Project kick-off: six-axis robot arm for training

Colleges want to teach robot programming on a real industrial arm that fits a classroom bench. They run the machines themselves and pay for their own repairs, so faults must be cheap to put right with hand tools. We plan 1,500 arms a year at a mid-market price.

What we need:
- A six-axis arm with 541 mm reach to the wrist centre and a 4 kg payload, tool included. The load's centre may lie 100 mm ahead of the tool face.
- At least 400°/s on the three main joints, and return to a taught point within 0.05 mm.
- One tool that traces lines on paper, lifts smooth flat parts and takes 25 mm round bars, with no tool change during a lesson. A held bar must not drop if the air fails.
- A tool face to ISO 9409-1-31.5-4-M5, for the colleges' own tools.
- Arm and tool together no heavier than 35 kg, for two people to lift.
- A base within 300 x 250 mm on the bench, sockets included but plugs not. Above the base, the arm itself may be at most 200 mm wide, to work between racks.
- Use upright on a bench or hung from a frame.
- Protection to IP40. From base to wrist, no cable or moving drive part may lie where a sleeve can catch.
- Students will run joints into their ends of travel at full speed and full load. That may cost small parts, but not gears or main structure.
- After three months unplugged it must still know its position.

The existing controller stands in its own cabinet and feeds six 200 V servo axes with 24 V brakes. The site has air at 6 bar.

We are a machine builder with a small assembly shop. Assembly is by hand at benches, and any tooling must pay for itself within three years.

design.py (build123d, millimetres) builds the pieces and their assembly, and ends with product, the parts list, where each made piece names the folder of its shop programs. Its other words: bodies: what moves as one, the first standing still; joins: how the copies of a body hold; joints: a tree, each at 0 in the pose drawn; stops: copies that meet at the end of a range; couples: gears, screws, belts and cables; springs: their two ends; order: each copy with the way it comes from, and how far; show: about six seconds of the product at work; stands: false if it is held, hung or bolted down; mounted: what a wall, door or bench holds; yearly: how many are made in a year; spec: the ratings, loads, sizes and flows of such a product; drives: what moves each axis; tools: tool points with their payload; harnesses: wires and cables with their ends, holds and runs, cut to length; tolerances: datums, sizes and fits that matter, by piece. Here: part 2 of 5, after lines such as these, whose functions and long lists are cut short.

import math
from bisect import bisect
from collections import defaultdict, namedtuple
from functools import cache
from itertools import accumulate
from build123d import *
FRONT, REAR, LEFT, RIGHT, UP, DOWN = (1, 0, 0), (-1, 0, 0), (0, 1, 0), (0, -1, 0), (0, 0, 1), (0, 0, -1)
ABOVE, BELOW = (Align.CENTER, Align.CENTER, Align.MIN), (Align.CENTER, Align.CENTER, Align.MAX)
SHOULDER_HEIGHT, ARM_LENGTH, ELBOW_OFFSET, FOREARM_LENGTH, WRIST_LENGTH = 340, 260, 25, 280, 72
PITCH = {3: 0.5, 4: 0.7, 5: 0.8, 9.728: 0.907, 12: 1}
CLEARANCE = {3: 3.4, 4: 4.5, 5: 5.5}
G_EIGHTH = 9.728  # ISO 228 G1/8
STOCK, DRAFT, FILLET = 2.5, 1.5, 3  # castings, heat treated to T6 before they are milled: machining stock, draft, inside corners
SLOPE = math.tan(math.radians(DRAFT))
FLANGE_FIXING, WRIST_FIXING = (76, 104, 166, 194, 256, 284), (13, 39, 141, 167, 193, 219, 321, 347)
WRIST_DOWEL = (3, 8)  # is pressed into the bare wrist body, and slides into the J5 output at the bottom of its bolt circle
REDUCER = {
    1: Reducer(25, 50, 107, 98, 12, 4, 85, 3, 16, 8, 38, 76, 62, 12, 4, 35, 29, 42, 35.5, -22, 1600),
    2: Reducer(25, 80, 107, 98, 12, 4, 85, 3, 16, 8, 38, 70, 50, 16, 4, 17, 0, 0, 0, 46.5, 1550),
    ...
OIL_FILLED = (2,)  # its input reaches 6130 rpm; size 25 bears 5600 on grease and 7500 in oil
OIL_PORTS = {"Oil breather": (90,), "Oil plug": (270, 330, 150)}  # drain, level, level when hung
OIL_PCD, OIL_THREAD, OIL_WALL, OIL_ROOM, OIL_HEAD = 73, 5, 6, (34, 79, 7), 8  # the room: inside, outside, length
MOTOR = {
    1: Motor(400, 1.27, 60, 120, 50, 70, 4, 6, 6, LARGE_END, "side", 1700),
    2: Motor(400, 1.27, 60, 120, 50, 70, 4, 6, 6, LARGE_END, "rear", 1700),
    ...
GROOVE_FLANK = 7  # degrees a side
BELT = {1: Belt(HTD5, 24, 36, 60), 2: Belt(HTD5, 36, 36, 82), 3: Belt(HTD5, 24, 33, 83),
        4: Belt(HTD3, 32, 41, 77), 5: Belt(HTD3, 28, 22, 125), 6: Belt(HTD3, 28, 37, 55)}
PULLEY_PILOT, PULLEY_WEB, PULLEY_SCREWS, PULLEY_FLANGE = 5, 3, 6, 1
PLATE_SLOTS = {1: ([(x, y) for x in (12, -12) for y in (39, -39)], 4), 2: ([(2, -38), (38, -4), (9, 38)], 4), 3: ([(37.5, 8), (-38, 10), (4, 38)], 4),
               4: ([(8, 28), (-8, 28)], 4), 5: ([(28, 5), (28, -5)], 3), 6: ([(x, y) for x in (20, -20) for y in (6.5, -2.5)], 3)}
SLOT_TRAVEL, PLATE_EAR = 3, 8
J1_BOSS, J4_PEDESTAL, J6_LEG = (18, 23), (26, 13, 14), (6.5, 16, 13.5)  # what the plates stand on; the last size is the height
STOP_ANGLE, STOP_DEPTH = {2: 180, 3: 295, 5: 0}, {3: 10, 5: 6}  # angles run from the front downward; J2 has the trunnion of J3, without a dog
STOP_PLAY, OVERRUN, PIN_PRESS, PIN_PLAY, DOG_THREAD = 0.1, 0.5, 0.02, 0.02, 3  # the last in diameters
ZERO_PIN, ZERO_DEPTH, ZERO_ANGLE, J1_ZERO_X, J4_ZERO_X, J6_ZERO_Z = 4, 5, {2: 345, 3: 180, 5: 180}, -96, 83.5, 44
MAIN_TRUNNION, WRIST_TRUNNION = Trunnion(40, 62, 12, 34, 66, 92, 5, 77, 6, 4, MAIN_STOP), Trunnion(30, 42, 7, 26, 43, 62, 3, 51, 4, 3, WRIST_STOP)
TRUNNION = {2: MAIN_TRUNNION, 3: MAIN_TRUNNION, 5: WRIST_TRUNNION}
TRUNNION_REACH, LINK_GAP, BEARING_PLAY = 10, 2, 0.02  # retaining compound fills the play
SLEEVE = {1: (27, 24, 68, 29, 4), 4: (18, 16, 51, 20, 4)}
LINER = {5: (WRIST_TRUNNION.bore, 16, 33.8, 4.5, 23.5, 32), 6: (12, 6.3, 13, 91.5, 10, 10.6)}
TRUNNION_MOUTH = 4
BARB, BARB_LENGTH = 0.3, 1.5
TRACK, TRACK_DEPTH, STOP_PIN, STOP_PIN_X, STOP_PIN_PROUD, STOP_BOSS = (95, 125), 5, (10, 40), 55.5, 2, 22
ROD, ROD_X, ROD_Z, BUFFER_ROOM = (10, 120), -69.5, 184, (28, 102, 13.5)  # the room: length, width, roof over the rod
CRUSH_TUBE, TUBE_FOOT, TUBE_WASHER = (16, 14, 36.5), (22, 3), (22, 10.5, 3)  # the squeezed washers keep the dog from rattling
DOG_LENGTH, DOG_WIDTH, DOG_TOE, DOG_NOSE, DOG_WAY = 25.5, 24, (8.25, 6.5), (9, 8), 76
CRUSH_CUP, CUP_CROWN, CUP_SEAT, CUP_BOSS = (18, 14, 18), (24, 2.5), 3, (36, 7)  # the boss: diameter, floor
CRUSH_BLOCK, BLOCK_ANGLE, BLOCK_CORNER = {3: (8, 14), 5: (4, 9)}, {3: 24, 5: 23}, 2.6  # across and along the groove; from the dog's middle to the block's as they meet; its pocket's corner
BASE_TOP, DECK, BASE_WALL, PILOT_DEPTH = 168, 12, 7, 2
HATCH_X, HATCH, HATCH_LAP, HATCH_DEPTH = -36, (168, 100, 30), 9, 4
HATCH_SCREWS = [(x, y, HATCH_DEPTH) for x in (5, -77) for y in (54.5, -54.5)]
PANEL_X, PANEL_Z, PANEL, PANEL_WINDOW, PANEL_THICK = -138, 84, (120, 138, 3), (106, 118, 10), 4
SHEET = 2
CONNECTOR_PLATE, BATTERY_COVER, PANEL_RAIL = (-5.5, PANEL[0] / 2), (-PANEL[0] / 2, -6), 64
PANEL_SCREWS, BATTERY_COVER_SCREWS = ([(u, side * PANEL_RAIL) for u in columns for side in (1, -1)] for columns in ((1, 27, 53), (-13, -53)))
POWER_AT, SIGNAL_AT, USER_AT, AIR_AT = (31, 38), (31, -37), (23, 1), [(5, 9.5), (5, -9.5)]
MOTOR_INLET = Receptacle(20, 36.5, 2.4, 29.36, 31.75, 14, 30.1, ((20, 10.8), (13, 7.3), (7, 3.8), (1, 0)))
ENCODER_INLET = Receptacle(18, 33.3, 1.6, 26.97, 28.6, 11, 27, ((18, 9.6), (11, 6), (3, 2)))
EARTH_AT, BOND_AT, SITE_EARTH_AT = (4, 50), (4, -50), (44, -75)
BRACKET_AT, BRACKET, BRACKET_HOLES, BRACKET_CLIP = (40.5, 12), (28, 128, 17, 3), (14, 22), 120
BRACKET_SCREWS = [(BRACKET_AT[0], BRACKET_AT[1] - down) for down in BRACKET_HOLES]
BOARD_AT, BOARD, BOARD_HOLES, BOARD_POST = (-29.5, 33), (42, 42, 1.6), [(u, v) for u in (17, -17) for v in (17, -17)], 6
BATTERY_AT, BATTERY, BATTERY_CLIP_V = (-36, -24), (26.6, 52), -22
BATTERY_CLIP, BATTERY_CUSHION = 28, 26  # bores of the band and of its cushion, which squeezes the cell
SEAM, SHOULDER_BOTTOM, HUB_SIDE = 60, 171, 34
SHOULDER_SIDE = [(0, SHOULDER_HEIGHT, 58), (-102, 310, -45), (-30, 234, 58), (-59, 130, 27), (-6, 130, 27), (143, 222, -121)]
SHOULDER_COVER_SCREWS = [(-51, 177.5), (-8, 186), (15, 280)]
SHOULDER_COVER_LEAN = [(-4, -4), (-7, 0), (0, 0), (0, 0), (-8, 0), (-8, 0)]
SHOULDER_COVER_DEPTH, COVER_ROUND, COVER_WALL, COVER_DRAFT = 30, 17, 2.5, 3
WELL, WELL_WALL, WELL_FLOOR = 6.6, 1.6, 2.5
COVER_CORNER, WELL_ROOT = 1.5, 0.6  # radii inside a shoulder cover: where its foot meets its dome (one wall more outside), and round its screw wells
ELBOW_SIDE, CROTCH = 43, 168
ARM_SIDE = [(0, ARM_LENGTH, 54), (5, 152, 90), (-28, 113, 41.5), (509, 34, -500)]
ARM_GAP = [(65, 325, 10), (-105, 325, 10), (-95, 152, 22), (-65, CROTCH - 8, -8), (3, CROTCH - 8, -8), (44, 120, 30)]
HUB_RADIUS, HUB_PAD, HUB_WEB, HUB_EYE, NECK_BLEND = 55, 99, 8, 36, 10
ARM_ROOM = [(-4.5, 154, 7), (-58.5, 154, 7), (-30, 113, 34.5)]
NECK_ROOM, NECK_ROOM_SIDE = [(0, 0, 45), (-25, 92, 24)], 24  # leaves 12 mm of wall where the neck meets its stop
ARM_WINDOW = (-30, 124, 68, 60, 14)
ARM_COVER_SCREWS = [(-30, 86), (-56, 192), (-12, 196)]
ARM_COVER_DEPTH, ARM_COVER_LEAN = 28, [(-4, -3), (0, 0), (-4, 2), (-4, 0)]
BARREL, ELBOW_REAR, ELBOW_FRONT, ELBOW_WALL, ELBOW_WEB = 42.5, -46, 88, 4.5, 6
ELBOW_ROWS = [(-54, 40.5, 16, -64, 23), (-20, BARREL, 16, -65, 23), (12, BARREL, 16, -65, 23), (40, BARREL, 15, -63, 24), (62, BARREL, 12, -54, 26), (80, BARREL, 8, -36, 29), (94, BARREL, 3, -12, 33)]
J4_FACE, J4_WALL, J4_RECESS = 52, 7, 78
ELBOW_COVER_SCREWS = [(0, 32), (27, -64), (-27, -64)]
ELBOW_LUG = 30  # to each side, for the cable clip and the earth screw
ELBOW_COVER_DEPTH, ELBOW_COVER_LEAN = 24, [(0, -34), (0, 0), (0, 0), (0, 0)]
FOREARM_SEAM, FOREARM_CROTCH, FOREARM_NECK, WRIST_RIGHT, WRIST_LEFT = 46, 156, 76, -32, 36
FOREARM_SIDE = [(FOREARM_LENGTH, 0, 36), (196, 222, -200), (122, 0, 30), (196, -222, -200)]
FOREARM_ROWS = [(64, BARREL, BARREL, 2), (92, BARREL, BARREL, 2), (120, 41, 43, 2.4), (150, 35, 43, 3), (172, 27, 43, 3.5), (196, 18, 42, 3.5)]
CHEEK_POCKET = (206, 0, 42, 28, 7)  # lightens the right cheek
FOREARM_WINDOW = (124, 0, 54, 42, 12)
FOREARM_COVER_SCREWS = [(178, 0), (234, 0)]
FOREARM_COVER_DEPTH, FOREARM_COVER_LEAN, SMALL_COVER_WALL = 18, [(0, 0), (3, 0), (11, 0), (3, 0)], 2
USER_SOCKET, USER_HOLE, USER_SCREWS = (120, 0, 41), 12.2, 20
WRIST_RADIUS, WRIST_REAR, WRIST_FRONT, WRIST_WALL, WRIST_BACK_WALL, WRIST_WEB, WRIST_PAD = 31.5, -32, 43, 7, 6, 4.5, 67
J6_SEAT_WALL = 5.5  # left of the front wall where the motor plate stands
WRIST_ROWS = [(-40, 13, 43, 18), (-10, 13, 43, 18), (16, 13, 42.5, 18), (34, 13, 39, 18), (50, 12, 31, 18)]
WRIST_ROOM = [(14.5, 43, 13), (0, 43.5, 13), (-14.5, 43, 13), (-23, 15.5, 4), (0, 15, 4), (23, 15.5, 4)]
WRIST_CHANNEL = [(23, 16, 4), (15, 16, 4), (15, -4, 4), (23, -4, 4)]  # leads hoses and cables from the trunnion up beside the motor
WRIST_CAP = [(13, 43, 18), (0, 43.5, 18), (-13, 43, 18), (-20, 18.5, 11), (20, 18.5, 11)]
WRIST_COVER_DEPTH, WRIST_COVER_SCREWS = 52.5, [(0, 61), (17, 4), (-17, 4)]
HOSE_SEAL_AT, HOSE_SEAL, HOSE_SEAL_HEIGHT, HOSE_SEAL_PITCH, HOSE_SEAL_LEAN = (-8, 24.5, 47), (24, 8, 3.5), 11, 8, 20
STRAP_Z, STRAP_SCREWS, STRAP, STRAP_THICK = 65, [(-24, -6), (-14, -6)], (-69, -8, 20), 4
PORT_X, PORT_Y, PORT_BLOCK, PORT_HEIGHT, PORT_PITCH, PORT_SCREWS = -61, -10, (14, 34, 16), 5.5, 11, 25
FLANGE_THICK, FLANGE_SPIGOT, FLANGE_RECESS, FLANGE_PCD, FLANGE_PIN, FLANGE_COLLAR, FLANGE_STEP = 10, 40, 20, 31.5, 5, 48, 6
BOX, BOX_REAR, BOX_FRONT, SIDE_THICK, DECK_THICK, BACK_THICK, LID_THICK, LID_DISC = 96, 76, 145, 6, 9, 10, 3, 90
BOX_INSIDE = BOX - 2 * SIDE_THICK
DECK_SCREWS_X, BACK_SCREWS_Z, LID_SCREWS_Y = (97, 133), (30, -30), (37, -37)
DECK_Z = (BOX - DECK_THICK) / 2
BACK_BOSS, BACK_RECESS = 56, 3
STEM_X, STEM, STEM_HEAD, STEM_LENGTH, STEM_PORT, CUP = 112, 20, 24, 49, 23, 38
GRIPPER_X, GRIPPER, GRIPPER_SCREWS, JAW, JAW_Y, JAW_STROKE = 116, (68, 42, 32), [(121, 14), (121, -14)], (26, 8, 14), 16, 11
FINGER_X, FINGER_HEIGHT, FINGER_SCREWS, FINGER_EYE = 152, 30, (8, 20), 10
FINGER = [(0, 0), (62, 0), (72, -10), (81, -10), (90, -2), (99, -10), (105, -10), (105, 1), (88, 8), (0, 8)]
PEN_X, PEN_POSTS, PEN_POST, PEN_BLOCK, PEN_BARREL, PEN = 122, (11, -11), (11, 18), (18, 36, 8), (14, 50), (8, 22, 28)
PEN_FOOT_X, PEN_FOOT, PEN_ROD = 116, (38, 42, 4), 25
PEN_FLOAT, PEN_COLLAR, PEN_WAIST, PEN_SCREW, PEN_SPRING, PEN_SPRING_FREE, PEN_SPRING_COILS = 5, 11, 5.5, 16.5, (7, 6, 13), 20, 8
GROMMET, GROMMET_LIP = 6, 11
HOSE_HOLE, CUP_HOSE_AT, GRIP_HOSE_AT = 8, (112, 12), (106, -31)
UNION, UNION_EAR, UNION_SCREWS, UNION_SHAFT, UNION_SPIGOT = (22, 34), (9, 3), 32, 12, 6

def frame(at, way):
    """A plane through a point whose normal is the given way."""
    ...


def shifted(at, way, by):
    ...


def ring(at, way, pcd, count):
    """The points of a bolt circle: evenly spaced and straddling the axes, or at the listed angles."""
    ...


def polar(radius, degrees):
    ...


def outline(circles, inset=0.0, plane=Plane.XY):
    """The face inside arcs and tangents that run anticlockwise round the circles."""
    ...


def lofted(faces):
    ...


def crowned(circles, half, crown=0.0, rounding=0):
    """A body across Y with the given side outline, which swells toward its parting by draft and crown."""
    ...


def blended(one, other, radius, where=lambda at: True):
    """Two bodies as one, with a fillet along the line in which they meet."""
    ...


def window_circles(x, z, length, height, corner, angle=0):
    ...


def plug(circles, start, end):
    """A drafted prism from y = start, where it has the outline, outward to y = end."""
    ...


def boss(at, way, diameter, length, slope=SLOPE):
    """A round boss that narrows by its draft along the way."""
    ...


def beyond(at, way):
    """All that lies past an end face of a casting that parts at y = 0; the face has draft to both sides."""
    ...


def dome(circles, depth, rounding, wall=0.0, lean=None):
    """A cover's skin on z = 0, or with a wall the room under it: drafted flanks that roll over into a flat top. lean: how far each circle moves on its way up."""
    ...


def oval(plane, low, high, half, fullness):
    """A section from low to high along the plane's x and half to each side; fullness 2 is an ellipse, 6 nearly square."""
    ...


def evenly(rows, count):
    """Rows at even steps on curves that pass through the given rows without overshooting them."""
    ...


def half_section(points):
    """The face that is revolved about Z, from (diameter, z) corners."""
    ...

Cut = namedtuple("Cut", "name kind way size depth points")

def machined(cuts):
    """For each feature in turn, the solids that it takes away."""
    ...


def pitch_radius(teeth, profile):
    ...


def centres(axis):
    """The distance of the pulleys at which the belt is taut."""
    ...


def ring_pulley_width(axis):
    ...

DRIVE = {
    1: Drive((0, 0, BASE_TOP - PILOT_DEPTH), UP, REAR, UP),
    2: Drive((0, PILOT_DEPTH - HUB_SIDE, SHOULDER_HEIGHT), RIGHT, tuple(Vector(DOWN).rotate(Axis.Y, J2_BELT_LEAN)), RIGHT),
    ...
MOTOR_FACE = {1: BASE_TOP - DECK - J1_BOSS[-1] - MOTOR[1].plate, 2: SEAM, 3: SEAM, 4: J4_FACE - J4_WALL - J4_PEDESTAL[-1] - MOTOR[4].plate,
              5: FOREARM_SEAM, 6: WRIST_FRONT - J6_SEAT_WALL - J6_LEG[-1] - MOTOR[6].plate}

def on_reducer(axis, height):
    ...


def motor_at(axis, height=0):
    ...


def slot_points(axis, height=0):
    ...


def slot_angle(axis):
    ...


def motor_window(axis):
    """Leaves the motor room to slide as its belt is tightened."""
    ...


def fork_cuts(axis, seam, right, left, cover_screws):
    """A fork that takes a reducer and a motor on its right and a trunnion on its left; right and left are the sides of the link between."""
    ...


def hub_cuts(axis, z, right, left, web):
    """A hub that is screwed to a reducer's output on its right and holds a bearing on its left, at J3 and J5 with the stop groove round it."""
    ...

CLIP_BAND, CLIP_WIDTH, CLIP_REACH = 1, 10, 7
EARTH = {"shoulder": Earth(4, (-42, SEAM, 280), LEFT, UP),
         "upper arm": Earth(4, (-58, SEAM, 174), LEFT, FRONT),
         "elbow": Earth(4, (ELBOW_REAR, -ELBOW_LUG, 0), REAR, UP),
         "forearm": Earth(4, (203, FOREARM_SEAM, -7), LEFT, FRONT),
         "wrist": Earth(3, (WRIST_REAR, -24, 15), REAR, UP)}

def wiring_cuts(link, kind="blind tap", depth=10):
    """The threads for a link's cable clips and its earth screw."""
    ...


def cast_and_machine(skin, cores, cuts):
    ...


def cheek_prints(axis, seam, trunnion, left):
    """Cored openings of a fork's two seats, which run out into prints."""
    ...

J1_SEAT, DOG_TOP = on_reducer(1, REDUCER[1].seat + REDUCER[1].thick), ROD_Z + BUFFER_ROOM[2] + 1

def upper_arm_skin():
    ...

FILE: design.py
@cache
def upper_arm_cores():
    x, _, z = motor_at(3)
    with BuildPart() as room:
        add(crowned(NECK_ROOM, NECK_ROOM_SIDE, rounding=FILLET))
        add(boss((0, -30, 0), LEFT, 72, 30 + DRIVE[2].at[1] + HUB_WEB + 1.5), mode=Mode.SUBTRACT)  # web under the output screws
        add(boss((0, HUB_SIDE, 0), RIGHT, HUB_PAD + 4, MAIN_TRUNNION.width + 3), mode=Mode.SUBTRACT)  # ring for the bearing
        add(crowned(ARM_ROOM, SEAM - 6, rounding=FILLET))
        add([boss((0, 0, 0), LEFT, MAIN_TRUNNION.outside - 7, HUB_SIDE + 25), boss((0, 0, 0), RIGHT, HUB_EYE, HUB_SIDE + 25)])
        add(plug(window_circles(x, z, MOTOR[3].side - 3, MOTOR[3].side - 3, 10), -45, -SEAM - 20))
        add(plug(window_circles(*ARM_WINDOW), 45, SEAM + 20))
    with BuildPart() as fork:
        add(crowned(ARM_GAP, ELBOW_SIDE + LINK_GAP, rounding=FILLET))
        add(cheek_prints(3, SEAM, MAIN_TRUNNION, ELBOW_SIDE))
    return [room.part, fork.part]


UPPER_ARM_CUTS = [
    *[Cut("cover face", "face", way, (150, 256), STOCK, [(-15, way[1] * SEAM, 190)]) for way in (RIGHT, LEFT)],
    *[Cut("hub side", "pocket", way, 2 * (SHOULDER_SIDE[0][2] + 3), 2 * STOCK, [(0, way[1] * (HUB_SIDE + 2 * STOCK), 0)]) for way in (RIGHT, LEFT)],
    *fork_cuts(3, SEAM, -ELBOW_SIDE, ELBOW_SIDE, ARM_COVER_SCREWS),
    *hub_cuts(2, 0, -HUB_SIDE, HUB_SIDE, HUB_WEB),
    wiring_cuts("upper arm"),
]


@cache
def make_upper_arm():
    return cast_and_machine(upper_arm_skin(), upper_arm_cores(), UPPER_ARM_CUTS)


def elbow_section(top, y, z, radius):
    return [(0, 0, top), (-y, z, radius), (0, z - 2 * SLOPE * y, radius), (y, z, radius)]


ELBOW_CAP = elbow_section(*ELBOW_ROWS[0][1:])
J3_HUB, PEDESTAL_AT = (0, 0, -ELBOW_OFFSET), shifted(motor_at(4, MOTOR[4].plate), UP, PLATE_SLOTS[4][0][0][1] - 1)


@cache
def elbow_housing_skin():
    with BuildPart() as skin:
        loft([outline(elbow_section(*row[1:]), 0, Plane.YZ.offset(row[0])) for row in ELBOW_ROWS])
        add([boss(shifted(J3_HUB, way, 25), way, pad, ELBOW_SIDE + STOCK - 25) for way, pad in ((RIGHT, 89), (LEFT, HUB_PAD + 2))])
        add([beyond((ELBOW_REAR - STOCK, 0, 0), REAR), beyond((ELBOW_FRONT + STOCK, 0, 0), FRONT)], mode=Mode.SUBTRACT)
    return skin.part


@cache
def elbow_housing_cores():
    wall = J4_FACE - J4_WALL - 1.5
    with BuildPart() as room:
        loft([outline(elbow_section(*row[1:]), ELBOW_WALL + 1.5, Plane.YZ.offset(row[0])) for row in ELBOW_ROWS[3:6]])  # hollow of the chin
        split(bisect_by=Plane.XY.offset(-J4_RECESS / 2 - ELBOW_WALL), keep=Keep.BOTTOM)
        extrude(outline(elbow_section(*ELBOW_ROWS[0][1:]), ELBOW_WALL, Plane.YZ.offset(wall)), amount=wall - ELBOW_REAR + 40, dir=REAR)
        add(beyond((ELBOW_REAR - 30, 0, 0), REAR), mode=Mode.SUBTRACT)
        add(boss(shifted(J3_HUB, RIGHT, 45), LEFT, 70, 45 + DRIVE[3].at[1] + ELBOW_WEB + 1.5), mode=Mode.SUBTRACT)  # web under the output screws
        add(boss(shifted(J3_HUB, LEFT, 45), RIGHT, HUB_PAD + 3, MAIN_TRUNNION.width + 4.5), mode=Mode.SUBTRACT)  # boss for the bearing and the stop groove
        extrude(outline(window_circles(*PEDESTAL_AT[1:], *J4_PEDESTAL[:2], 4), 0, Plane.YZ.offset(PEDESTAL_AT[0] - STOCK)), amount=J4_PEDESTAL[2] + STOCK, dir=FRONT, mode=Mode.SUBTRACT)
        for y, z in [*ELBOW_COVER_SCREWS, (ELBOW_LUG, 0), (-ELBOW_LUG, 0)]:  # lugs
            with BuildSketch(Plane.YZ.offset(ELBOW_REAR - STOCK)):
                SlotCenterPoint((y * 1.3, z + 9 * (z > 0)), (y, z), 9)
            extrude(amount=14, mode=Mode.SUBTRACT)
        mouth = [(0, 30), (REDUCER[4].hub - 2, 30), (REDUCER[4].hub - 2, J4_FACE + 4), (J4_RECESS - 2 * STOCK, J4_FACE + 4), (J4_RECESS - 2 * STOCK, ELBOW_FRONT + 25), (0, ELBOW_FRONT + 27)]
        add(frame((0, 0, 0), FRONT) * Solid.revolve(half_section(mouth), 360, Axis.Z))
    return [room.part]


ELBOW_HOUSING_CUTS = [
    *[Cut("hub side", "face", way, (104, 104), STOCK, [shifted(J3_HUB, way, ELBOW_SIDE)]) for way in (RIGHT, LEFT)],
    *hub_cuts(3, -ELBOW_OFFSET, -ELBOW_SIDE, ELBOW_SIDE, ELBOW_WEB),
    Cut("cover face", "face", REAR, (90, 138), 2 * STOCK, [(ELBOW_REAR, 0, -23)]),
    Cut("J4 screw face", "pocket", REAR, 50.5, STOCK, [(J4_FACE - J4_WALL - STOCK, 0, 0)]),
    Cut("motor seat", "window", REAR, (34, 20, 8.5), STOCK, [shifted(PEDESTAL_AT, REAR, STOCK)]),
    Cut("motor plate screws", "blind tap", REAR, 4, 10, slot_points(4, MOTOR[4].plate)),
    wiring_cuts("elbow"),
    Cut("rim", "face", FRONT, (90, 120), 2 * STOCK, [(ELBOW_FRONT, 0, -14)]),
    Cut("J4 recess", "pocket", FRONT, J4_RECESS, ELBOW_FRONT - J4_FACE - PILOT_DEPTH, [(ELBOW_FRONT, 0, 0)]),
    Cut("J4 pilot", "seat", FRONT, REDUCER[4].out, PILOT_DEPTH, [on_reducer(4, PILOT_DEPTH)]),
    Cut("J4 input passage", "pocket", FRONT, REDUCER[4].hub + 3, J4_WALL + 1, [DRIVE[4].at]),
    Cut("J4 screws", "drill", FRONT, CLEARANCE[3], J4_WALL, ring(DRIVE[4].at, FRONT, REDUCER[4].out_pcd, REDUCER[4].out_count)),
    Cut("zeroing hole", "ream", LEFT, ZERO_PIN, ZERO_DEPTH, [(J4_ZERO_X, ELBOW_SIDE, 0)]),
    Cut("cover screws", "blind tap", REAR, 3, 7, [(ELBOW_REAR, y, z) for y, z in ELBOW_COVER_SCREWS]),
]


@cache
def make_elbow_housing():
    return cast_and_machine(elbow_housing_skin(), elbow_housing_cores(), ELBOW_HOUSING_CUTS)


J4_SEAT = on_reducer(4, REDUCER[4].seat + REDUCER[4].thick)


def forearm_barrel(rows, wall=0):
    return lofted([oval(Plane((x, 0, 0), UP, REAR), wall - high, high - wall, half - wall, fullness) for x, high, half, fullness in evenly(rows, 9)])


@cache
def forearm_skin():
    with BuildPart() as skin:
        add(blended(forearm_barrel(FOREARM_ROWS), crowned(FOREARM_SIDE, FOREARM_SEAM + STOCK), 2 * FILLET))
        add(crowned(window_circles(USER_SOCKET[0], USER_SOCKET[2] - 3, 30, 9, 2), 9))  # pad for the user socket
        add(plug(window_circles(*CHEEK_POCKET), -FOREARM_SEAM - 2 * STOCK, 6 - FOREARM_SEAM), mode=Mode.SUBTRACT)
        add(beyond(shifted(J4_SEAT, REAR, STOCK), REAR), mode=Mode.SUBTRACT)
    return skin.part


@cache
def forearm_cores():
    with BuildPart() as room:
        add(forearm_barrel(FOREARM_ROWS[:5], 6))
        split(bisect_by=Plane.YZ.offset(J4_SEAT[0] + 21), keep=Keep.TOP)
        split(bisect_by=Plane.YZ.offset(FOREARM_CROTCH - 4.5), keep=Keep.BOTTOM)
        mouth = [(0, 100), (REDUCER[4].body - 4, 100), (REDUCER[4].body - 4, 42), (0, 40)]
        add(frame((0, 0, 0), FRONT) * Solid.revolve(half_section(mouth), 360, Axis.Z))
        add(plug(window_circles(motor_at(5)[0], 0, MOTOR[5].side - 1, MOTOR[5].side - 1, 8), -15, -FOREARM_SEAM - 20))
        add(plug(window_circles(*FOREARM_WINDOW), 15, FOREARM_SEAM + 20))
    with BuildPart() as fork:
        with Locations((0, (WRIST_LEFT + WRIST_RIGHT) / 2, 0)):
            add(crowned(window_circles(FOREARM_CROTCH + 91, 0, 180, 110, 10), (WRIST_LEFT - WRIST_RIGHT) / 2 + LINK_GAP, rounding=FILLET))
        add(cheek_prints(5, FOREARM_SEAM, WRIST_TRUNNION, WRIST_LEFT))
    return [room.part, fork.part]


FOREARM_CUTS = [
    *[Cut("cover face", "face", way, (232, 80), STOCK, [(204, way[1] * FOREARM_SEAM, 0)]) for way in (RIGHT, LEFT)],
    *fork_cuts(5, FOREARM_SEAM, WRIST_RIGHT, WRIST_LEFT, FOREARM_COVER_SCREWS),
    Cut("motor window", "window", LEFT, motor_window(5), 16, [motor_at(5, -2 * FOREARM_SEAM)]),
    wiring_cuts("forearm", depth=TRUNNION_REACH - LINK_GAP + 2 * PITCH[4]),
    Cut("zeroing hole", "blind ream", LEFT, ZERO_PIN, BARREL + 0.5 - FOREARM_NECK / 2 + ZERO_DEPTH - 1, [(J4_ZERO_X, BARREL + 0.5, 0)]),
    Cut("J4 face", "face", REAR, (90, 90), 2 * STOCK, [J4_SEAT]),
    Cut("neck", "spigot", REAR, (FOREARM_NECK, 100), ELBOW_FRONT + 1 - J4_SEAT[0], [J4_SEAT]),
    Cut("J4 seat", "seat", REAR, REDUCER[4].body, 14, [J4_SEAT]),
    Cut("J4 screws", "blind tap", REAR, 3, 7.5, ring(J4_SEAT, REAR, REDUCER[4].pcd, REDUCER[4].count)),
    Cut("socket face", "window", UP, (34, 24, 5.5), STOCK, [shifted(USER_SOCKET, UP, STOCK)]),
    Cut("user socket", "drill", UP, USER_HOLE, 8, [USER_SOCKET]),
    Cut("socket screws", "tap", UP, 3, 8, ring(USER_SOCKET, UP, USER_SCREWS, (0, 180))),
]


@cache
def make_forearm():
    return cast_and_machine(forearm_skin(), forearm_cores(), FOREARM_CUTS)


@cache
def wrist_body_skin():
    with BuildPart() as skin:
        loft([outline([(0, 0, WRIST_RADIUS), (y, z, r), (0, z + 2 * SLOPE * y, r), (-y, z, r)], 0, Plane.YZ.offset(x)) for x, y, z, r in WRIST_ROWS])
        add([boss((0, 0, 0), RIGHT, WRIST_PAD + 2, STOCK - WRIST_RIGHT), boss((0, 0, 0), LEFT, WRIST_PAD + 2, WRIST_LEFT + STOCK)])
        add(crowned(window_circles(-25, STRAP_Z - 4, 36, 12, 3), 11))  # pad for the port strap and the cover's top screw
        add([beyond((WRIST_REAR - STOCK, 0, 0), REAR), beyond((WRIST_FRONT + STOCK, 0, 0), FRONT)], mode=Mode.SUBTRACT)
    return skin.part


@cache
def wrist_body_cores():
    wall = WRIST_FRONT - WRIST_WALL
    low = [(y, z - 3.5 * (z > 30), r) for y, z, r in WRIST_ROOM]
    with BuildPart() as room:
        loft([outline(circles, 0, Plane.YZ.offset(x)) for circles, x in ((WRIST_ROOM, WRIST_REAR - 40), (WRIST_ROOM, 24), (low, wall))], ruled=True)
        add(beyond((WRIST_REAR - 30, 0, 0), REAR), mode=Mode.SUBTRACT)
        add(boss((wall, 0, 0), REAR, 51, wall - WRIST_REAR - WRIST_BACK_WALL, 0))
        extrude(outline(WRIST_CHANNEL, 0, Plane.YZ.offset(24)), amount=24 - WRIST_REAR - WRIST_BACK_WALL, dir=REAR)
        add(boss((0, -30, 0), LEFT, 49, 30 + DRIVE[5].at[1] + WRIST_WEB), mode=Mode.SUBTRACT)  # web under the output screws
        _, y, z = EARTH["wrist"].at
        with BuildSketch(Plane.YZ.offset(WRIST_REAR - STOCK)):  # lug for the earth screw
            SlotCenterPoint((y - 2, z - 2), (y, z), 6.4)
        extrude(amount=STOCK + WRIST_BACK_WALL, mode=Mode.SUBTRACT)
        add(boss((0, 0, 0), LEFT, WRIST_TRUNNION.outside - 6, WRIST_LEFT + 22))
        mouth = [(0, 30), (REDUCER[6].body - 2 * STOCK, 30), (REDUCER[6].body - 2 * STOCK, 66), (0, 68)]
        add(frame((0, 0, 0), FRONT) * Solid.revolve(half_section(mouth), 360, Axis.Z))
    return [room.part]


WRIST_BODY_CUTS = [
    Cut("hub side", "face", RIGHT, (72, 72), STOCK, [(0, WRIST_RIGHT, 0)]),
    Cut("hub side", "face", LEFT, (72, 72), STOCK, [(0, WRIST_LEFT, 0)]),
    *hub_cuts(5, 0, WRIST_RIGHT, WRIST_LEFT, WRIST_WEB),
    Cut("cover face", "face", REAR, (80, 104), 2 * STOCK, [(WRIST_REAR, 0, 17)]),
    Cut("sleeve seat", "ream", REAR, LINER[6][0], WRIST_BACK_WALL, [(WRIST_REAR, 0, 0)]),
    Cut("cover screws", "tap", REAR, 3, WRIST_BACK_WALL, [(WRIST_REAR, y, z) for y, z in WRIST_COVER_SCREWS[1:]]),
    Cut("top cover screw", "blind tap", REAR, 3, 7, [(WRIST_REAR, *WRIST_COVER_SCREWS[0])]),
    Cut("J6 face", "face", FRONT, (70, 96), 2 * STOCK, [(WRIST_FRONT, 0, 13)]),
    Cut("J6 seat", "seat", FRONT, REDUCER[6].body, WRIST_WALL + 2, [(WRIST_FRONT, 0, 0)]),
    Cut("J6 screws", "blind tap", FRONT, 3, 6.5, ring((WRIST_FRONT, 0, 0), FRONT, REDUCER[6].pcd, REDUCER[6].count)),
    Cut("motor seats", "window", REAR, (17, 29, 8.4), 2, [(WRIST_FRONT - J6_SEAT_WALL - 2, side * 16.5, centres(6) + 3.5) for side in (1, -1)]),
    Cut("motor plate slots", "window", FRONT, (3.6, 3.6 + SLOT_TRAVEL, 1.6), J6_SEAT_WALL + 0.5, slot_points(6, WRIST_FRONT - MOTOR_FACE[6])),
    Cut("zeroing hole", "blind ream", FRONT, ZERO_PIN, ZERO_DEPTH - 1, [(WRIST_FRONT, 0, J6_ZERO_Z)]),
    Cut("dowel", "ream", RIGHT, WRIST_DOWEL[0] - PIN_PRESS, WRIST_WEB, [(0, DRIVE[5].at[1], -REDUCER[5].out_pcd / 2)]),
    wiring_cuts("wrist", "tap", WRIST_BACK_WALL),
    Cut("strap pad", "face", UP, (30, 28), STOCK, [(-19, 0, STRAP_Z)]),
    Cut("hose slot", "window", UP, HOSE_SEAL, 14, [shifted(HOSE_SEAL_AT, UP, 14)]),
    Cut("strap screws", "tap", UP, 3, 9.5, [(x, y, STRAP_Z) for x, y in STRAP_SCREWS]),
]


@cache
def make_wrist_body():
    return cast_and_machine(wrist_body_skin(), wrist_body_cores(), WRIST_BODY_CUTS)


# ================================ Moulded covers ================================
# Each stands on its rim at z = 0, and is its skin (with screw wells) less its room (with bosses).

def foot_corner(form):
    """The edges in which a cover's flat foot meets its flanks and its top."""
    return [edge for edge in form.faces().sort_by(Axis.Y)[0].edges() if edge.center().Z > 1]


def cover_forms(circles, depth, rounding, wall, screws, lean=None, bottom=None):
    with BuildPart() as skin:
        add(dome(circles, depth, rounding, 0, lean))
        if bottom:
            split(bisect_by=Plane((0, bottom, 0), z_dir=(0, 1, -SLOPE)))
            fillet(foot_corner(skin.part), COVER_CORNER + wall)
        for x, y in screws:
            add(boss((x, y, WELL_FLOOR), UP, WELL, depth, -SLOPE / 2), mode=Mode.SUBTRACT)
            add(boss((x, y, 0), UP, CLEARANCE[3], WELL_FLOOR, 0), mode=Mode.SUBTRACT)
    with BuildPart() as room:
        add(dome(circles, depth, rounding, wall, lean))
        if bottom:
            split(bisect_by=Plane((0, bottom + wall, 0), z_dir=(0, 1, -SLOPE)))
            fillet(foot_corner(room.part), COVER_CORNER)
        for x, y in screws:
            add(boss((x, y, 0), UP, WELL + 2 * WELL_WALL, depth, -SLOPE / 2), mode=Mode.SUBTRACT)
        if bottom:
            wells = room.faces().filter_by(GeomType.CONE)
            fillet([edge for edge in (room.faces() - wells).edges() if edge in wells.edges() and edge.center().Z > 1], WELL_ROOT)
    return skin.part, room.part


@cache
def shoulder_cover_forms():
    return cover_forms(SHOULDER_SIDE, SHOULDER_COVER_DEPTH, COVER_ROUND, COVER_WALL, SHOULDER_COVER_SCREWS, SHOULDER_COVER_LEAN, SHOULDER_BOTTOM)


@cache
def arm_cover_forms():
    return cover_forms(ARM_SIDE, ARM_COVER_DEPTH, COVER_ROUND, COVER_WALL, ARM_COVER_SCREWS, ARM_COVER_LEAN)


@cache
def elbow_cover_forms():
    return cover_forms(ELBOW_CAP, ELBOW_COVER_DEPTH, 12, SMALL_COVER_WALL, ELBOW_COVER_SCREWS, ELBOW_COVER_LEAN)


@cache
def forearm_cover_forms():
    return cover_forms(FOREARM_SIDE, FOREARM_COVER_DEPTH, 10, SMALL_COVER_WALL, FOREARM_COVER_SCREWS, FOREARM_COVER_LEAN)


@cache
def wrist_cover_forms():
    hood, room = cover_forms(WRIST_CAP, WRIST_COVER_DEPTH, 8, SMALL_COVER_WALL, WRIST_COVER_SCREWS[:1])
    with BuildPart() as skin:
        add(hood)
        with BuildSketch():  # screw tabs
            for (x, y), root, width in zip(WRIST_COVER_SCREWS, (-5, 5, 5), (7.5, 9, 9)):
                SlotCenterPoint((x, y + root), (x, y), width)
            with Locations(*WRIST_COVER_SCREWS):
                Circle(CLEARANCE[3] / 2, mode=Mode.SUBTRACT)
        extrude(amount=WELL_FLOOR)
    return skin.part, room


def shell(forms, mirrored=False):
    with BuildPart() as cover:
        add(forms[0])
        add(forms[1], mode=Mode.SUBTRACT)
        if mirrored:
            mirror(about=Plane.YZ, mode=Mode.REPLACE)
    return cover.part


@cache
def make_right_shoulder_cover():
    return shell(shoulder_cover_forms())


@cache
def make_left_shoulder_cover():
    return shell(shoulder_cover_forms(), mirrored=True)


@cache
def make_right_arm_cover():
    return shell(arm_cover_forms())


@cache
def make_left_arm_cover():
    return shell(arm_cover_forms(), mirrored=True)


@cache
def make_elbow_cover():
    return shell(elbow_cover_forms())


@cache
def make_forearm_cover():
    return shell(forearm_cover_forms())


@cache
def make_wrist_cover():
    return shell(wrist_cover_forms())


# ================================ Turned pieces ================================
# Each has an outside and an inside as (diameter, z) corners from its top end down, and features that are milled afterwards.

def turned(outside, inside, cuts=()):
    with BuildPart() as piece:
        revolve(half_section(outside + (inside[::-1] or [(0, outside[-1][1]), (0, outside[0][1])])), Axis.Z)
        for solids in machined(cuts):
            add(solids, mode=Mode.SUBTRACT)
    return piece.part


def trunnion_shape(t):
    """The flange seats on z = 0; the journal floats in the bearing, so that the reducer alone sets the link sideways."""
    cheek, end = TRUNNION_REACH - LINK_GAP, TRUNNION_REACH + t.width
    journal, pilot, collar = t.journal - 0.01, t.pilot - 0.03, TRUNNION_REACH - 0.5
    outside = [(journal - 1, end), (journal, end - 0.5), (journal, collar), (t.journal + 3.5, collar), (t.journal + 3.5, cheek), (pilot - 1, cheek), (pilot, cheek - 0.5),
               (pilot, 0), (t.flange, 0), (t.flange, -t.thick)]
    lined, throat, mouth = t == WRIST_TRUNNION, TRUNNION_MOUTH - t.thick, t.bore + 2 * TRUNNION_MOUTH
    inside = [(t.bore, end), (t.bore, throat + 0.5), (t.bore + 1, throat), (mouth, throat)] if lined else [(t.bore + 3, end), (t.bore, end - 1.5), (t.bore, throat)]
    inside.append((mouth, -t.thick))
    back, marks = (0, 0, -t.thick), tuple(ZERO_ANGLE[axis] - STOP_ANGLE[axis] for axis in TRUNNION if TRUNNION[axis] == t)
    return outside, inside, [Cut("screws", "drill", DOWN, CLEARANCE[t.screw], t.thick, ring(back, DOWN, t.pcd, t.count) + dog_screws(t.stop, -t.thick)),
                             Cut("ways for the zeroing pin", "drill", DOWN, ZERO_PIN + 0.5, t.thick, ring(back, DOWN, 2 * t.stop.radius, marks))]


def dog_screws(stop, z):
    return [(stop.dog, side * stop.pitch / 2, z) for side in (1, -1)]


def dog_length(axis):
    return TRUNNION_REACH + STOP_DEPTH[axis] - 0.5

def dog_flanks(axis):
    """The tip of the dog is milled to meet the crush blocks squarely."""
    length = CRUSH_BLOCK[axis][1]
    return [Cut("flank", "window", UP, (26, length, length / 2 - 1.5, angle), STOP_DEPTH[axis], [(*polar(TRUNNION[axis].stop.radius, angle), dog_length(axis))])
            for angle in (BLOCK_ANGLE[axis], -BLOCK_ANGLE[axis])]


@cache
def make_stop_dog(axis):
    """Sawn from round-edged bar; it stands on the trunnion's flange, in that piece's frame."""
    stop = TRUNNION[axis].stop
    with BuildPart() as dog:
        with BuildSketch():
            with Locations((stop.dog, 0)):
                RectangleRounded(*stop.section)
        extrude(amount=dog_length(axis))
        for solids in machined([Cut("screws", "blind tap", DOWN, stop.screw, DOG_THREAD * stop.screw, dog_screws(stop, 0)), *dog_flanks(axis)]):
            add(solids, mode=Mode.SUBTRACT)
    return dog.part


def crush_tube_shape():
    """Stands on its foot, which slides on the rod."""
    (tube, bore, length), (foot, thick), eye = CRUSH_TUBE, TUBE_FOOT, ROD[0] + 2 * STOP_PLAY
    return [(tube, length), (tube, thick), (foot, thick), (foot, 0)], [(bore, length), (bore, thick), (eye, thick), (eye, 0)], []


@cache
def make_crush_tube():
    return turned(*crush_tube_shape())


def crush_cup_shape():
    """Stands on its crown; the rim has a lead-in, and play for retaining compound."""
    (seat, bore, length), (crown, thick) = CRUSH_CUP, CUP_CROWN
    tube = seat - 0.06
    return [(tube - 0.6, length), (tube, length - 0.3), (tube, thick), (crown, thick), (crown, 0)], [(bore, length), (bore, thick), (0, thick), (0, 0)], []


@cache
def make_crush_cup():
    return turned(*crush_cup_shape())


@cache
def make_crush_block(axis):
    with BuildPart() as slug:
        Box(*CRUSH_BLOCK[axis], STOP_DEPTH[axis], align=ABOVE)
    return slug.part


@cache
def make_main_trunnion():
    return turned(*trunnion_shape(MAIN_TRUNNION))


@cache
def make_wrist_trunnion():
    return turned(*trunnion_shape(WRIST_TRUNNION))


def sleeve_shape(axis):
    """Lines a spinning bore. The lip seats on z = 0, the head is a tight fit, and its barb snaps out behind the seat."""
    tube, bore, length, head, grip = SLEEVE[axis]
    tight, barb, catch = head + 0.08, head + 2 * BARB, grip + 0.1
    outside = [(tube, length), (tube, grip + BARB_LENGTH), (head - 0.4, grip + BARB_LENGTH), (barb, catch + 0.4), (barb, catch), (tight, catch), (tight, 0), (head + 3, 0), (head + 3, -1.5)]
    return outside, [(bore + 0.6, length), (bore, length - 0.3), (bore, 0), (bore + 3, -1.5)], []


@cache
def make_cable_sleeve(axis):
    return turned(*sleeve_shape(axis))


def liner_shape(axis):
    """Its shoulder lies on z = 0. The neck is a tight fit, and its barb snaps out behind the seat; both mouths are flared."""
    seat, grip, body, length, bore, mouth = LINER[axis]
    tight, barb, catch, tip = seat + 0.08, seat + 2 * BARB, grip + 0.1, grip + BARB_LENGTH
    outside = [(seat - 0.2, tip), (barb, catch + 0.4), (barb, catch), (tight, catch), (tight, 0), (body, 0), (body, -length)]
    return outside, [(seat - 1, tip), (bore, tip - (seat - 1 - bore) / 2), (bore, (mouth - bore) / 2 - length), (mouth, -length)], []


@cache
def make_liner(axis):
    return turned(*liner_shape(axis))


def tip_radius(teeth, profile):
    return pitch_radius(teeth, profile) - profile.land


def groove_circles(teeth, profile):
    """The root of the HTD groove that lies along +X, and the rounded tip on its +Y side, as (x, y, radius)."""
    (radius, depth, rounding), tip, flank = profile.groove, tip_radius(teeth, profile), math.radians(GROOVE_FLANK)
    root = tip - depth + radius
    angle = GROOVE_FLANK + math.degrees(math.asin((radius + rounding - root * math.sin(flank)) / (tip - rounding)))
    return (root, 0, radius), (*polar(tip - rounding, angle), rounding)


def toothed(teeth, profile):
    """The section of an HTD pulley: round roots, leaning flanks and rounded tips."""
    ((root, _, radius), (x, y, rounding)), tip = groove_circles(teeth, profile), tip_radius(teeth, profile)
    centre, across = Vector(x, y), Vector(polar(1, 90 + GROOVE_FLANK))
    low, high, crest = Vector(root, 0) + across * radius, centre - across * rounding, centre.normalized() * tip
    side = [Edge.make_line(low, high), Edge.make_three_point_arc(high, centre + (centre.normalized() - across).normalized() * rounding, crest)]
    pitch = [Edge.make_three_point_arc((low.X, -low.Y), (root - radius, 0), low), *side, *(edge.mirror(Plane.XZ) for edge in side),
             Edge.make_three_point_arc(crest, polar(tip, 180 / teeth), Vector(crest.X, -crest.Y).rotate(Axis.Z, 360 / teeth))]
    return Face(Wire([edge.rotate(Axis.Z, k * 360 / teeth) for k in range(teeth) for edge in pitch]))


def ring_pulley_shape(axis):
    """Sits over a reducer's input hub, which enters from z = 0."""
    unit, belt, width = REDUCER[axis], BELT[axis], ring_pulley_width(axis)
    tip, web, pilot = 2 * tip_radius(belt.driven, belt.profile), PULLEY_PILOT + PULLEY_WEB, unit.hub
    inside = [(unit.hub_pcd + 7.5, width), (unit.hub_pcd + 7.5, web)] * (width > web) + [(unit.bore, web), (unit.bore, PULLEY_PILOT), (pilot, PULLEY_PILOT), (pilot, 0.3), (pilot + 0.6, 0)]
    return [(tip, width), (tip, 0)], inside, [Cut("screws", "drill", UP, 3.2, PULLEY_WEB, ring((0, 0, web), UP, unit.hub_pcd, PULLEY_SCREWS))]


@cache
def make_ring_pulley(axis):
    _, inside, cuts = ring_pulley_shape(axis)
    with BuildPart() as pulley:
        extrude(toothed(BELT[axis].driven, BELT[axis].profile), amount=ring_pulley_width(axis), dir=UP)
        revolve(half_section([(0, ring_pulley_width(axis)), *inside, (0, 0)]), Axis.Z, mode=Mode.SUBTRACT)
        add(machined(cuts)[0], mode=Mode.SUBTRACT)
    return pulley.part


def tool_flange_shape():
    """Seats on the J6 output at z = 0."""
    top, out, bore = (0, 0, FLANGE_THICK), REDUCER[6].out, LINER[6][2] + 0.5
    outside = [(FLANGE_SPIGOT - 1, FLANGE_THICK), (FLANGE_SPIGOT - 0.02, FLANGE_THICK - 0.5), (FLANGE_SPIGOT - 0.02, FLANGE_THICK - FLANGE_STEP),
               (FLANGE_COLLAR, FLANGE_THICK - FLANGE_STEP), (FLANGE_COLLAR, -PILOT_DEPTH)]
    inside = [(FLANGE_RECESS + 1, FLANGE_THICK), (FLANGE_RECESS, FLANGE_THICK - 0.5), (FLANGE_RECESS, FLANGE_THICK - FLANGE_STEP), (bore, FLANGE_THICK - FLANGE_STEP),
              (bore, 0), (out, 0), (out, 0.5 - PILOT_DEPTH), (out + 1, -PILOT_DEPTH)]
    return outside, inside, [
        Cut("fixing screws", "drill", UP, CLEARANCE[3], FLANGE_THICK, ring(top, UP, FLANGE_PCD, FLANGE_FIXING)),
        Cut("counterbores", "pocket", UP, 6, 5, ring(top, UP, FLANGE_PCD, FLANGE_FIXING)),
        Cut("tool screws", "tap", UP, 5, FLANGE_THICK, ring(top, UP, FLANGE_PCD, 4)),
        Cut("tool pin", "ream", UP, FLANGE_PIN, FLANGE_THICK, ring(top, UP, FLANGE_PCD, (0,)))]


@cache
def make_tool_flange():
    return turned(*tool_flange_shape())


def cup_stem_shape():
    outside = [(STEM_HEAD, STEM_LENGTH), (STEM_HEAD, STEM_LENGTH - 3), (STEM, STEM_PORT + 7), (STEM, 0)]
    return outside, [], [
        Cut("cup thread", "blind tap", UP, G_EIGHTH, 8, [(0, 0, STEM_LENGTH)]),
        Cut("vacuum passage", "blind drill", UP, 4, STEM_LENGTH - STEM_PORT + 3, [(0, 0, STEM_LENGTH)]),
        Cut("fixing screw", "blind tap", DOWN, 5, 13, [(0, 0, 0)]),
        Cut("port face", "pocket", LEFT, 12, 2, [(0, STEM / 2, STEM_PORT)]),
        Cut("port", "blind tap", LEFT, 5, 5.5, [(0, STEM / 2 - 2, STEM_PORT)])]


@cache
def make_cup_stem():
    return turned(*cup_stem_shape())


def pen_barrel_shape():
    diameter, length = PEN_BARREL
    return [(diameter - 0.6, length), (diameter, length - 0.3), (diameter, 0)], [], [
        Cut("collar bore", "flat drill", UP, PEN_COLLAR + 0.5, PEN_FLOAT, [(0, 0, length)]),
        Cut("pen bore", "flat drill", UP, PEN[0], PEN[1] + PEN_SPRING[2], [(0, 0, length)]),
        Cut("fixing screw", "blind tap", DOWN, 4, 10, [(0, 0, 0)]),
        Cut("stop screw", "tap", REAR, 3, 3.5, [(-diameter / 2, 0, length - PEN_SCREW)])]


@cache
def make_pen_barrel():
    return turned(*pen_barrel_shape())


def pen_post_shape():
    diameter, length = PEN_POST
    return [(diameter - 1, length), (diameter, length - 0.5), (diameter, 0)], [], [
        Cut("core hole", "drill", UP, 4 - PITCH[4], length, [(0, 0, length)]),
        Cut("thread", "tap", UP, 4, length / 2, [(0, 0, length)]), Cut("thread", "tap", DOWN, 4, length / 2, [(0, 0, 0)])]


@cache
def make_pen_post():
    return turned(*pen_post_shape())


# ================================ Milled blocks ================================
# Each is a box between two corners, less its features. The tool's plates stand in the tool's frame.

def block(low, high, cuts):
    with BuildPart() as piece:
        with Locations(low):
            Box(*(b - a for a, b in zip(low, high)), align=Align.MIN)
        for solids in machined(cuts):
            add(solids, mode=Mode.SUBTRACT)
    return piece.part


BACK_X, BACK_FRONT, BOX_SIDE, BOX_DECK = BOX_REAR + BACK_THICK / 2, BOX_REAR + BACK_THICK, BOX_INSIDE / 2, BOX / 2 - DECK_THICK
SIDE_SCREWS = [(x, z) for x in DECK_SCREWS_X for z in (DECK_Z, -DECK_Z)] + [(BACK_X, z) for z in BACK_SCREWS_Z]
LID_SCREWS = [(BOX_FRONT + LID_THICK, y, z) for y in LID_SCREWS_Y for z in (DECK_Z, -DECK_Z)]
UNION_FIXING = ring((BACK_FRONT, 0, 0), FRONT, UNION_SCREWS, (90, 270))


def back_plate_shape():
    rear = WRIST_LENGTH - BACK_RECESS
    return (rear, -BOX_SIDE, -BOX_DECK + 0.5), (BACK_FRONT, BOX_SIDE, BOX_DECK - 0.5), [
        Cut("boss", "spigot", REAR, (BACK_BOSS, 118), BOX_REAR - rear, [(rear, 0, 0)]),
        Cut("flange seat", "seat", REAR, FLANGE_SPIGOT, BACK_RECESS, [(rear, 0, 0)]),
        Cut("air passage", "pocket", REAR, FLANGE_RECESS, BACK_FRONT - WRIST_LENGTH + 0.5, [(WRIST_LENGTH, 0, 0)]),
        Cut("flange screws", "drill", REAR, CLEARANCE[5], BACK_FRONT - WRIST_LENGTH, ring((WRIST_LENGTH, 0, 0), FRONT, FLANGE_PCD, 4)),
        Cut("pin", "blind ream", REAR, FLANGE_PIN - PIN_PRESS, 5, ring((WRIST_LENGTH, 0, 0), FRONT, FLANGE_PCD, (0,))),
        Cut("union screws", "blind tap", FRONT, 3, 8, UNION_FIXING),
        *[Cut("side screws", "blind tap", way, 4, 8, [(BACK_X, way[1] * BOX_SIDE, z) for z in BACK_SCREWS_Z]) for way in (RIGHT, LEFT)]]


def deck_plate_shape(way, cuts):
    low, high = sorted((way[2] * BOX_DECK, way[2] * BOX / 2))
    return (BOX_REAR, -BOX_SIDE, low), (BOX_FRONT, BOX_SIDE, high), [
        *cuts,
        *[Cut("side screws", "blind tap", side, 4, 8, [(x, side[1] * BOX_SIDE, way[2] * DECK_Z) for x in DECK_SCREWS_X]) for side in (RIGHT, LEFT)],
        Cut("lid screws", "blind tap", FRONT, 3, 6, [(BOX_FRONT, y, way[2] * DECK_Z) for y in LID_SCREWS_Y])]


def top_plate_shape():
    return deck_plate_shape(UP, [Cut("stem screw", "drill", UP, CLEARANCE[5], DECK_THICK, [(STEM_X, 0, BOX / 2)])])


def gripper_plate_shape():
    return deck_plate_shape(DOWN, [Cut("gripper screws", "tap", DOWN, 4, DECK_THICK, [(x, y, -BOX / 2) for x, y in GRIPPER_SCREWS]),
                                   Cut("hose hole", "drill", DOWN, HOSE_HOLE, DECK_THICK, [(*GRIP_HOSE_AT, -BOX / 2)]),
                                   Cut("grommet seat", "pocket", UP, GROMMET_LIP + 2, DECK_THICK - GROMMET, [(*GRIP_HOSE_AT, -BOX_DECK)])])


def side_plate_shape(way, name, diameter, holes):
    low, high = sorted((way[1] * BOX_SIDE, way[1] * BOX / 2))
    return (BOX_REAR, low, -BOX / 2), (BOX_FRONT, high, BOX / 2), [
        Cut(label, "drill", way, d, SIDE_THICK, [(x, way[1] * BOX / 2, z) for x, z in points]) for label, d, points in (("screws", CLEARANCE[4], SIDE_SCREWS), (name, diameter, holes))]


def pen_plate_shape():
    return side_plate_shape(RIGHT, "pen posts", CLEARANCE[4], [(PEN_X, z) for z in PEN_POSTS])


def hose_plate_shape():
    return side_plate_shape(LEFT, "hose hole", HOSE_HOLE, [CUP_HOSE_AT])


def front_plate_shape():
    face = BOX_FRONT + LID_THICK + 1
    return (BOX_FRONT, -BOX / 2, -BOX / 2), (face, BOX / 2, BOX / 2), [
        Cut("disc", "spigot", FRONT, (LID_DISC, 140), 1, [(face, 0, 0)]), Cut("screws", "drill", FRONT, CLEARANCE[3], LID_THICK, LID_SCREWS)]


def pen_block_shape():
    width, length, thick = PEN_BLOCK
    return (-width / 2, -length / 2, 0), (width / 2, length / 2, thick), [Cut("screws", "drill", UP, CLEARANCE[4], thick, [(0, y, thick) for y in (PEN_POSTS[0], 0, PEN_POSTS[1])])]


def port_block_shape():
    length, width, height = PORT_BLOCK
    return (-length / 2, -width / 2, 0), (length / 2, width / 2, height), [
        Cut("screws", "drill", UP, CLEARANCE[3], height, [(0, side * PORT_SCREWS / 2, height) for side in (1, -1)]),
        Cut("air ports", "tap", FRONT, 5, length, [(length / 2, side * PORT_PITCH / 2, PORT_HEIGHT) for side in (1, -1)])]


def j1_dog_shape():
    """In the shoulder's frame. The toe reaches under the reducer's flange, and its nose down into the track."""
    rear, front, bottom, top = ROD_X - DOG_LENGTH / 2, ROD_X + DOG_LENGTH / 2 + DOG_TOE[0], BASE_TOP - TRACK_DEPTH + 0.5, DOG_TOP - 2 * STOP_PLAY
    return (rear, -DOG_WIDTH / 2, bottom), (front, DOG_WIDTH / 2, top), [
        Cut("heel", "window", DOWN, (30, 36, 5.5), SHOULDER_BOTTOM - bottom, [(front - DOG_NOSE[0] - 15, 0, bottom)]),
        Cut("flanks of the nose", "window", DOWN, (22, 14, 5.5), SHOULDER_BOTTOM - bottom, [(front - DOG_NOSE[0] / 2, side * (DOG_NOSE[1] / 2 + 7), bottom) for side in (1, -1)]),
        Cut("step over the toe", "window", UP, (14, 36, 5.5), top - SHOULDER_BOTTOM - DOG_TOE[1], [(front - DOG_TOE[0] + 7, 0, top)]),
        Cut("rod bore", "drill", LEFT, ROD[0] + 2 * STOP_PLAY, DOG_WIDTH, [(ROD_X, DOG_WIDTH / 2, ROD_Z)])]


@cache
def make_j1_dog():
    return block(*j1_dog_shape())


@cache
def make_back_plate():
    return block(*back_plate_shape())


@cache
def make_top_plate():
    return block(*top_plate_shape())


@cache
def make_gripper_plate():
    return block(*gripper_plate_shape())


@cache
def make_pen_plate():
    return block(*pen_plate_shape())


@cache
def make_hose_plate():
    return block(*hose_plate_shape())


@cache
def make_front_plate():
    return block(*front_plate_shape())


@cache
def make_pen_block():
    return block(*pen_block_shape())


@cache
def make_port_block():
    return block(*port_block_shape())


FINGER_CUTS = [Cut("screws", "drill", LEFT, CLEARANCE[4], FINGER[-1][1], [(x, FINGER[-1][1], 0) for x in FINGER_SCREWS]),
               Cut("eye in the tip", "pocket", LEFT, FINGER_EYE, 15, [(FINGER[4][0], FINGER[-1][1], 0)])]
FINGER_ROOT = 6


@cache
def finger_outline():
    with BuildSketch() as side:
        Polygon(*FINGER, align=None)
        fillet([v for v in side.vertices() if (round(v.X), round(v.Y)) in (FINGER[1], FINGER[4])], FINGER_ROOT)
    return side.sketch


@cache
def make_finger():
    with BuildPart() as finger:
        extrude(finger_outline(), amount=FINGER_HEIGHT / 2, both=True)
        for solids in machined(FINGER_CUTS):
            add(solids, mode=Mode.SUBTRACT)
    return finger.part


def j6_plate_shape():
    """A plate with two legs that straddle the belt; their screws come through slots in the wrist's front wall, where the belt is tightened."""
    motor, (slots, screw), (thick, width, height) = MOTOR[6], PLATE_SLOTS[6], J6_LEG
    top, span, middle = motor.plate + height, slots[0][0], (slots[0][1] + slots[1][1]) / 2
    side = plate_outline(motor, window_circles(0, middle, 2 * span + thick, width, 2))
    return side, top, [
        Cut("between the legs", "window", UP, (2 * span - thick, width + 20, 8.5), height, [(0, middle, top)]),
        Cut("beside the legs", "window", UP, (2 * span + 26, 20, 8.5), height, [(0, middle + way * (width / 2 + 10), top) for way in (1, -1)]),
        Cut("motor pilot", "pocket", UP, motor.pilot + 0.2, motor.plate + 0.3, [(0, 0, motor.plate)]),
        Cut("motor screws", "tap", DOWN, motor.screw, motor.plate, ring((0, 0, 0), UP, motor.pcd, 4)),
        Cut("leg screws", "blind tap", UP, screw, 8, [(x, y, top) for x, y in slots])]


@cache
def make_j6_plate():
    side, top, cuts = j6_plate_shape()
    with BuildPart() as plate:
        extrude(side, amount=top, dir=UP)
        for solids in machined(cuts):
            add(solids, mode=Mode.SUBTRACT)
    return plate.part


# ================================ Sheet pieces ================================
# Each has a laser-cut blank, a thickness, and tapped holes as (x, y, thread).

def sheet(blank, thickness, taps):
    with BuildPart() as piece:
        extrude(blank, amount=thickness)
        for x, y, thread in taps:
            with Locations((x, y, thickness)):
                Hole(thread / 2)
    return piece.part


def plate_outline(motor, ears):
    """Round the motor's face and the ears."""
    corners = window_circles(0, 0, motor.side + 1, motor.side + 1, motor.side / 10 + 1)
    return outline(sorted(corners + ears, key=lambda circle: math.atan2(circle[1], circle[0])))


def motor_plate_shape(axis):
    motor, (slots, screw) = MOTOR[axis], PLATE_SLOTS[axis]
    with BuildSketch() as blank:
        add(plate_outline(motor, [(x, y, PLATE_EAR) for x, y in slots]))
        with Locations(*slots):
            SlotCenterToCenter(SLOT_TRAVEL, CLEARANCE[screw], rotation=slot_angle(axis), mode=Mode.SUBTRACT)
        Circle(motor.pilot / 2 + 0.15, mode=Mode.SUBTRACT)
    return blank.sketch, motor.plate, [(x, y, motor.screw) for x, y, _ in ring((0, 0, 0), UP, motor.pcd, 4)]


@cache
def make_motor_plate(axis):
    return sheet(*motor_plate_shape(axis))


def pen_foot_shape():
    with BuildSketch() as blank:
        RectangleRounded(*PEN_FOOT[:2], 2)
        with Locations(*[(PEN_X - PEN_FOOT_X, z) for z in PEN_POSTS]):
            Circle(CLEARANCE[4] / 2, mode=Mode.SUBTRACT)
    return blank.sketch, PEN_FOOT[2], []


@cache
def make_pen_foot():
    return sheet(*pen_foot_shape())


def bottom_plate_shape():
    with BuildSketch() as blank:
        RectangleRounded(HATCH[0] + 2 * HATCH_LAP - 1, HATCH[1] + 2 * HATCH_LAP - 1, HATCH[2] + HATCH_LAP - 0.5)
        with Locations(*[(x - HATCH_X, y) for x, y, _ in HATCH_SCREWS]):
            Circle(CLEARANCE[3] / 2, mode=Mode.SUBTRACT)
    return blank.sketch, SHEET, []


@cache
def make_bottom_plate():
    return sheet(*bottom_plate_shape())


INLETS = {"Motor socket": (MOTOR_INLET, POWER_AT), "Encoder socket": (ENCODER_INLET, SIGNAL_AT)}
SOCKET_FIXING = {name: [(u + a * inlet.holes / 2, v + b * inlet.holes / 2) for a in (1, -1) for b in (1, -1)] for name, (inlet, (u, v)) in INLETS.items()}
USER_FIXING = [(USER_AT[0], USER_AT[1] + side * USER_SCREWS / 2) for side in (1, -1)]
BOARD_FIXING = [(BOARD_AT[0] + u, BOARD_AT[1] + v) for u, v in BOARD_HOLES]
BATTERY_FIXING = (BATTERY_AT[0] + BATTERY_CLIP / 2 + CLIP_REACH, BATTERY_CLIP_V)


def panel_blank(span, screws):
    with BuildSketch() as blank:
        with Locations((sum(span) / 2, 0)):
            RectangleRounded(span[1] - span[0], *PANEL[1:])
        with Locations(*screws):
            Circle(CLEARANCE[3] / 2, mode=Mode.SUBTRACT)
    return blank.sketch


def connector_plate_shape():
    with BuildSketch() as blank:
        add(panel_blank(CONNECTOR_PLATE, PANEL_SCREWS))
        for inlet, at in INLETS.values():
            with Locations(at):
                Circle(inlet.rear / 2 + 0.2, mode=Mode.SUBTRACT)
        with Locations(USER_AT, *AIR_AT):
            Circle(USER_HOLE / 2 + 0.1, mode=Mode.SUBTRACT)
    return blank.sketch, PANEL_THICK, [(u, v, 3) for u, v in sum(SOCKET_FIXING.values(), USER_FIXING + BRACKET_SCREWS)] + [(*EARTH_AT, 4), (*BOND_AT, 4)]


@cache
def make_connector_plate():
    return sheet(*connector_plate_shape())


def battery_cover_shape():
    return panel_blank(BATTERY_COVER, BATTERY_COVER_SCREWS), PANEL_THICK, [(u, v, 3) for u, v in BOARD_FIXING] + [(*BATTERY_FIXING, 4)]


@cache
def make_battery_cover():
    return sheet(*battery_cover_shape())


def port_strap_shape():
    rear, front, width = STRAP
    with BuildSketch() as blank:
        with Locations(((rear + front) / 2, STRAP_SCREWS[0][1])):
            RectangleRounded(front - rear - 2, width, 3)
        with Locations((PORT_X, PORT_Y)):
            RectangleRounded(2 * (PORT_X - rear), PORT_BLOCK[1], 3)
        with Locations(*STRAP_SCREWS):
            Circle(CLEARANCE[3] / 2, mode=Mode.SUBTRACT)
    return blank.sketch, STRAP_THICK, [(PORT_X, PORT_Y + side * PORT_SCREWS / 2, 3) for side in (1, -1)]


@cache
def make_port_strap():
    return sheet(*port_strap_shape())


@cache
def make_cable_bracket():
    """The foot lies on z = 0, the leg's inner side at x = 0."""
    foot, leg, width, t = BRACKET
    with BuildPart() as bracket:
        with BuildSketch(Plane.XZ) as section:
            Polygon((-foot, 0), (t, 0), (t, leg), (0, leg), (0, t), (-foot, t), align=None)
            fillet(section.vertices().sort_by_distance((0, t))[0], t)
            fillet(section.vertices().sort_by_distance((t, 0))[0], 2 * t)
        extrude(amount=width / 2, both=True)
        with Locations(*[(-x, 0, t) for x in BRACKET_HOLES]):
            Hole(CLEARANCE[3] / 2, t)
        with Locations(frame((0, 0, BRACKET_CLIP), REAR)):
            Hole(2, t)
    return bracket.part


@cache
def make_battery_board():
    with BuildPart() as board:
        with BuildSketch():
            Rectangle(*BOARD[:2])
            with Locations(*BOARD_HOLES):
                Circle(1.6, mode=Mode.SUBTRACT)
        extrude(amount=BOARD[2])
    return board.part


# ================================ Bought units ================================
# Their gear teeth, rollers, windings, pistons and springs are left out

def reducer_recess(axis):
    """Diameter and floor of the recess in a housing's back, for a cable sleeve's head or a pulley's hub."""
    unit, end = REDUCER[axis], MOTOR[axis].end
    if unit.tip < 0:
        return SLEEVE[axis][3], unit.end - SLEEVE[axis][4]
    return None if unit.bore else (end.hub + 2, unit.tip - end.length - 1)


def oil_ports(axis):
    return ring((0, 0, REDUCER[axis].end), UP, OIL_PCD, sum(OIL_PORTS.values(), ())) * (axis in OIL_FILLED)


def output_thread_depth(unit):
    return 2 * unit.out_screw + 0.5
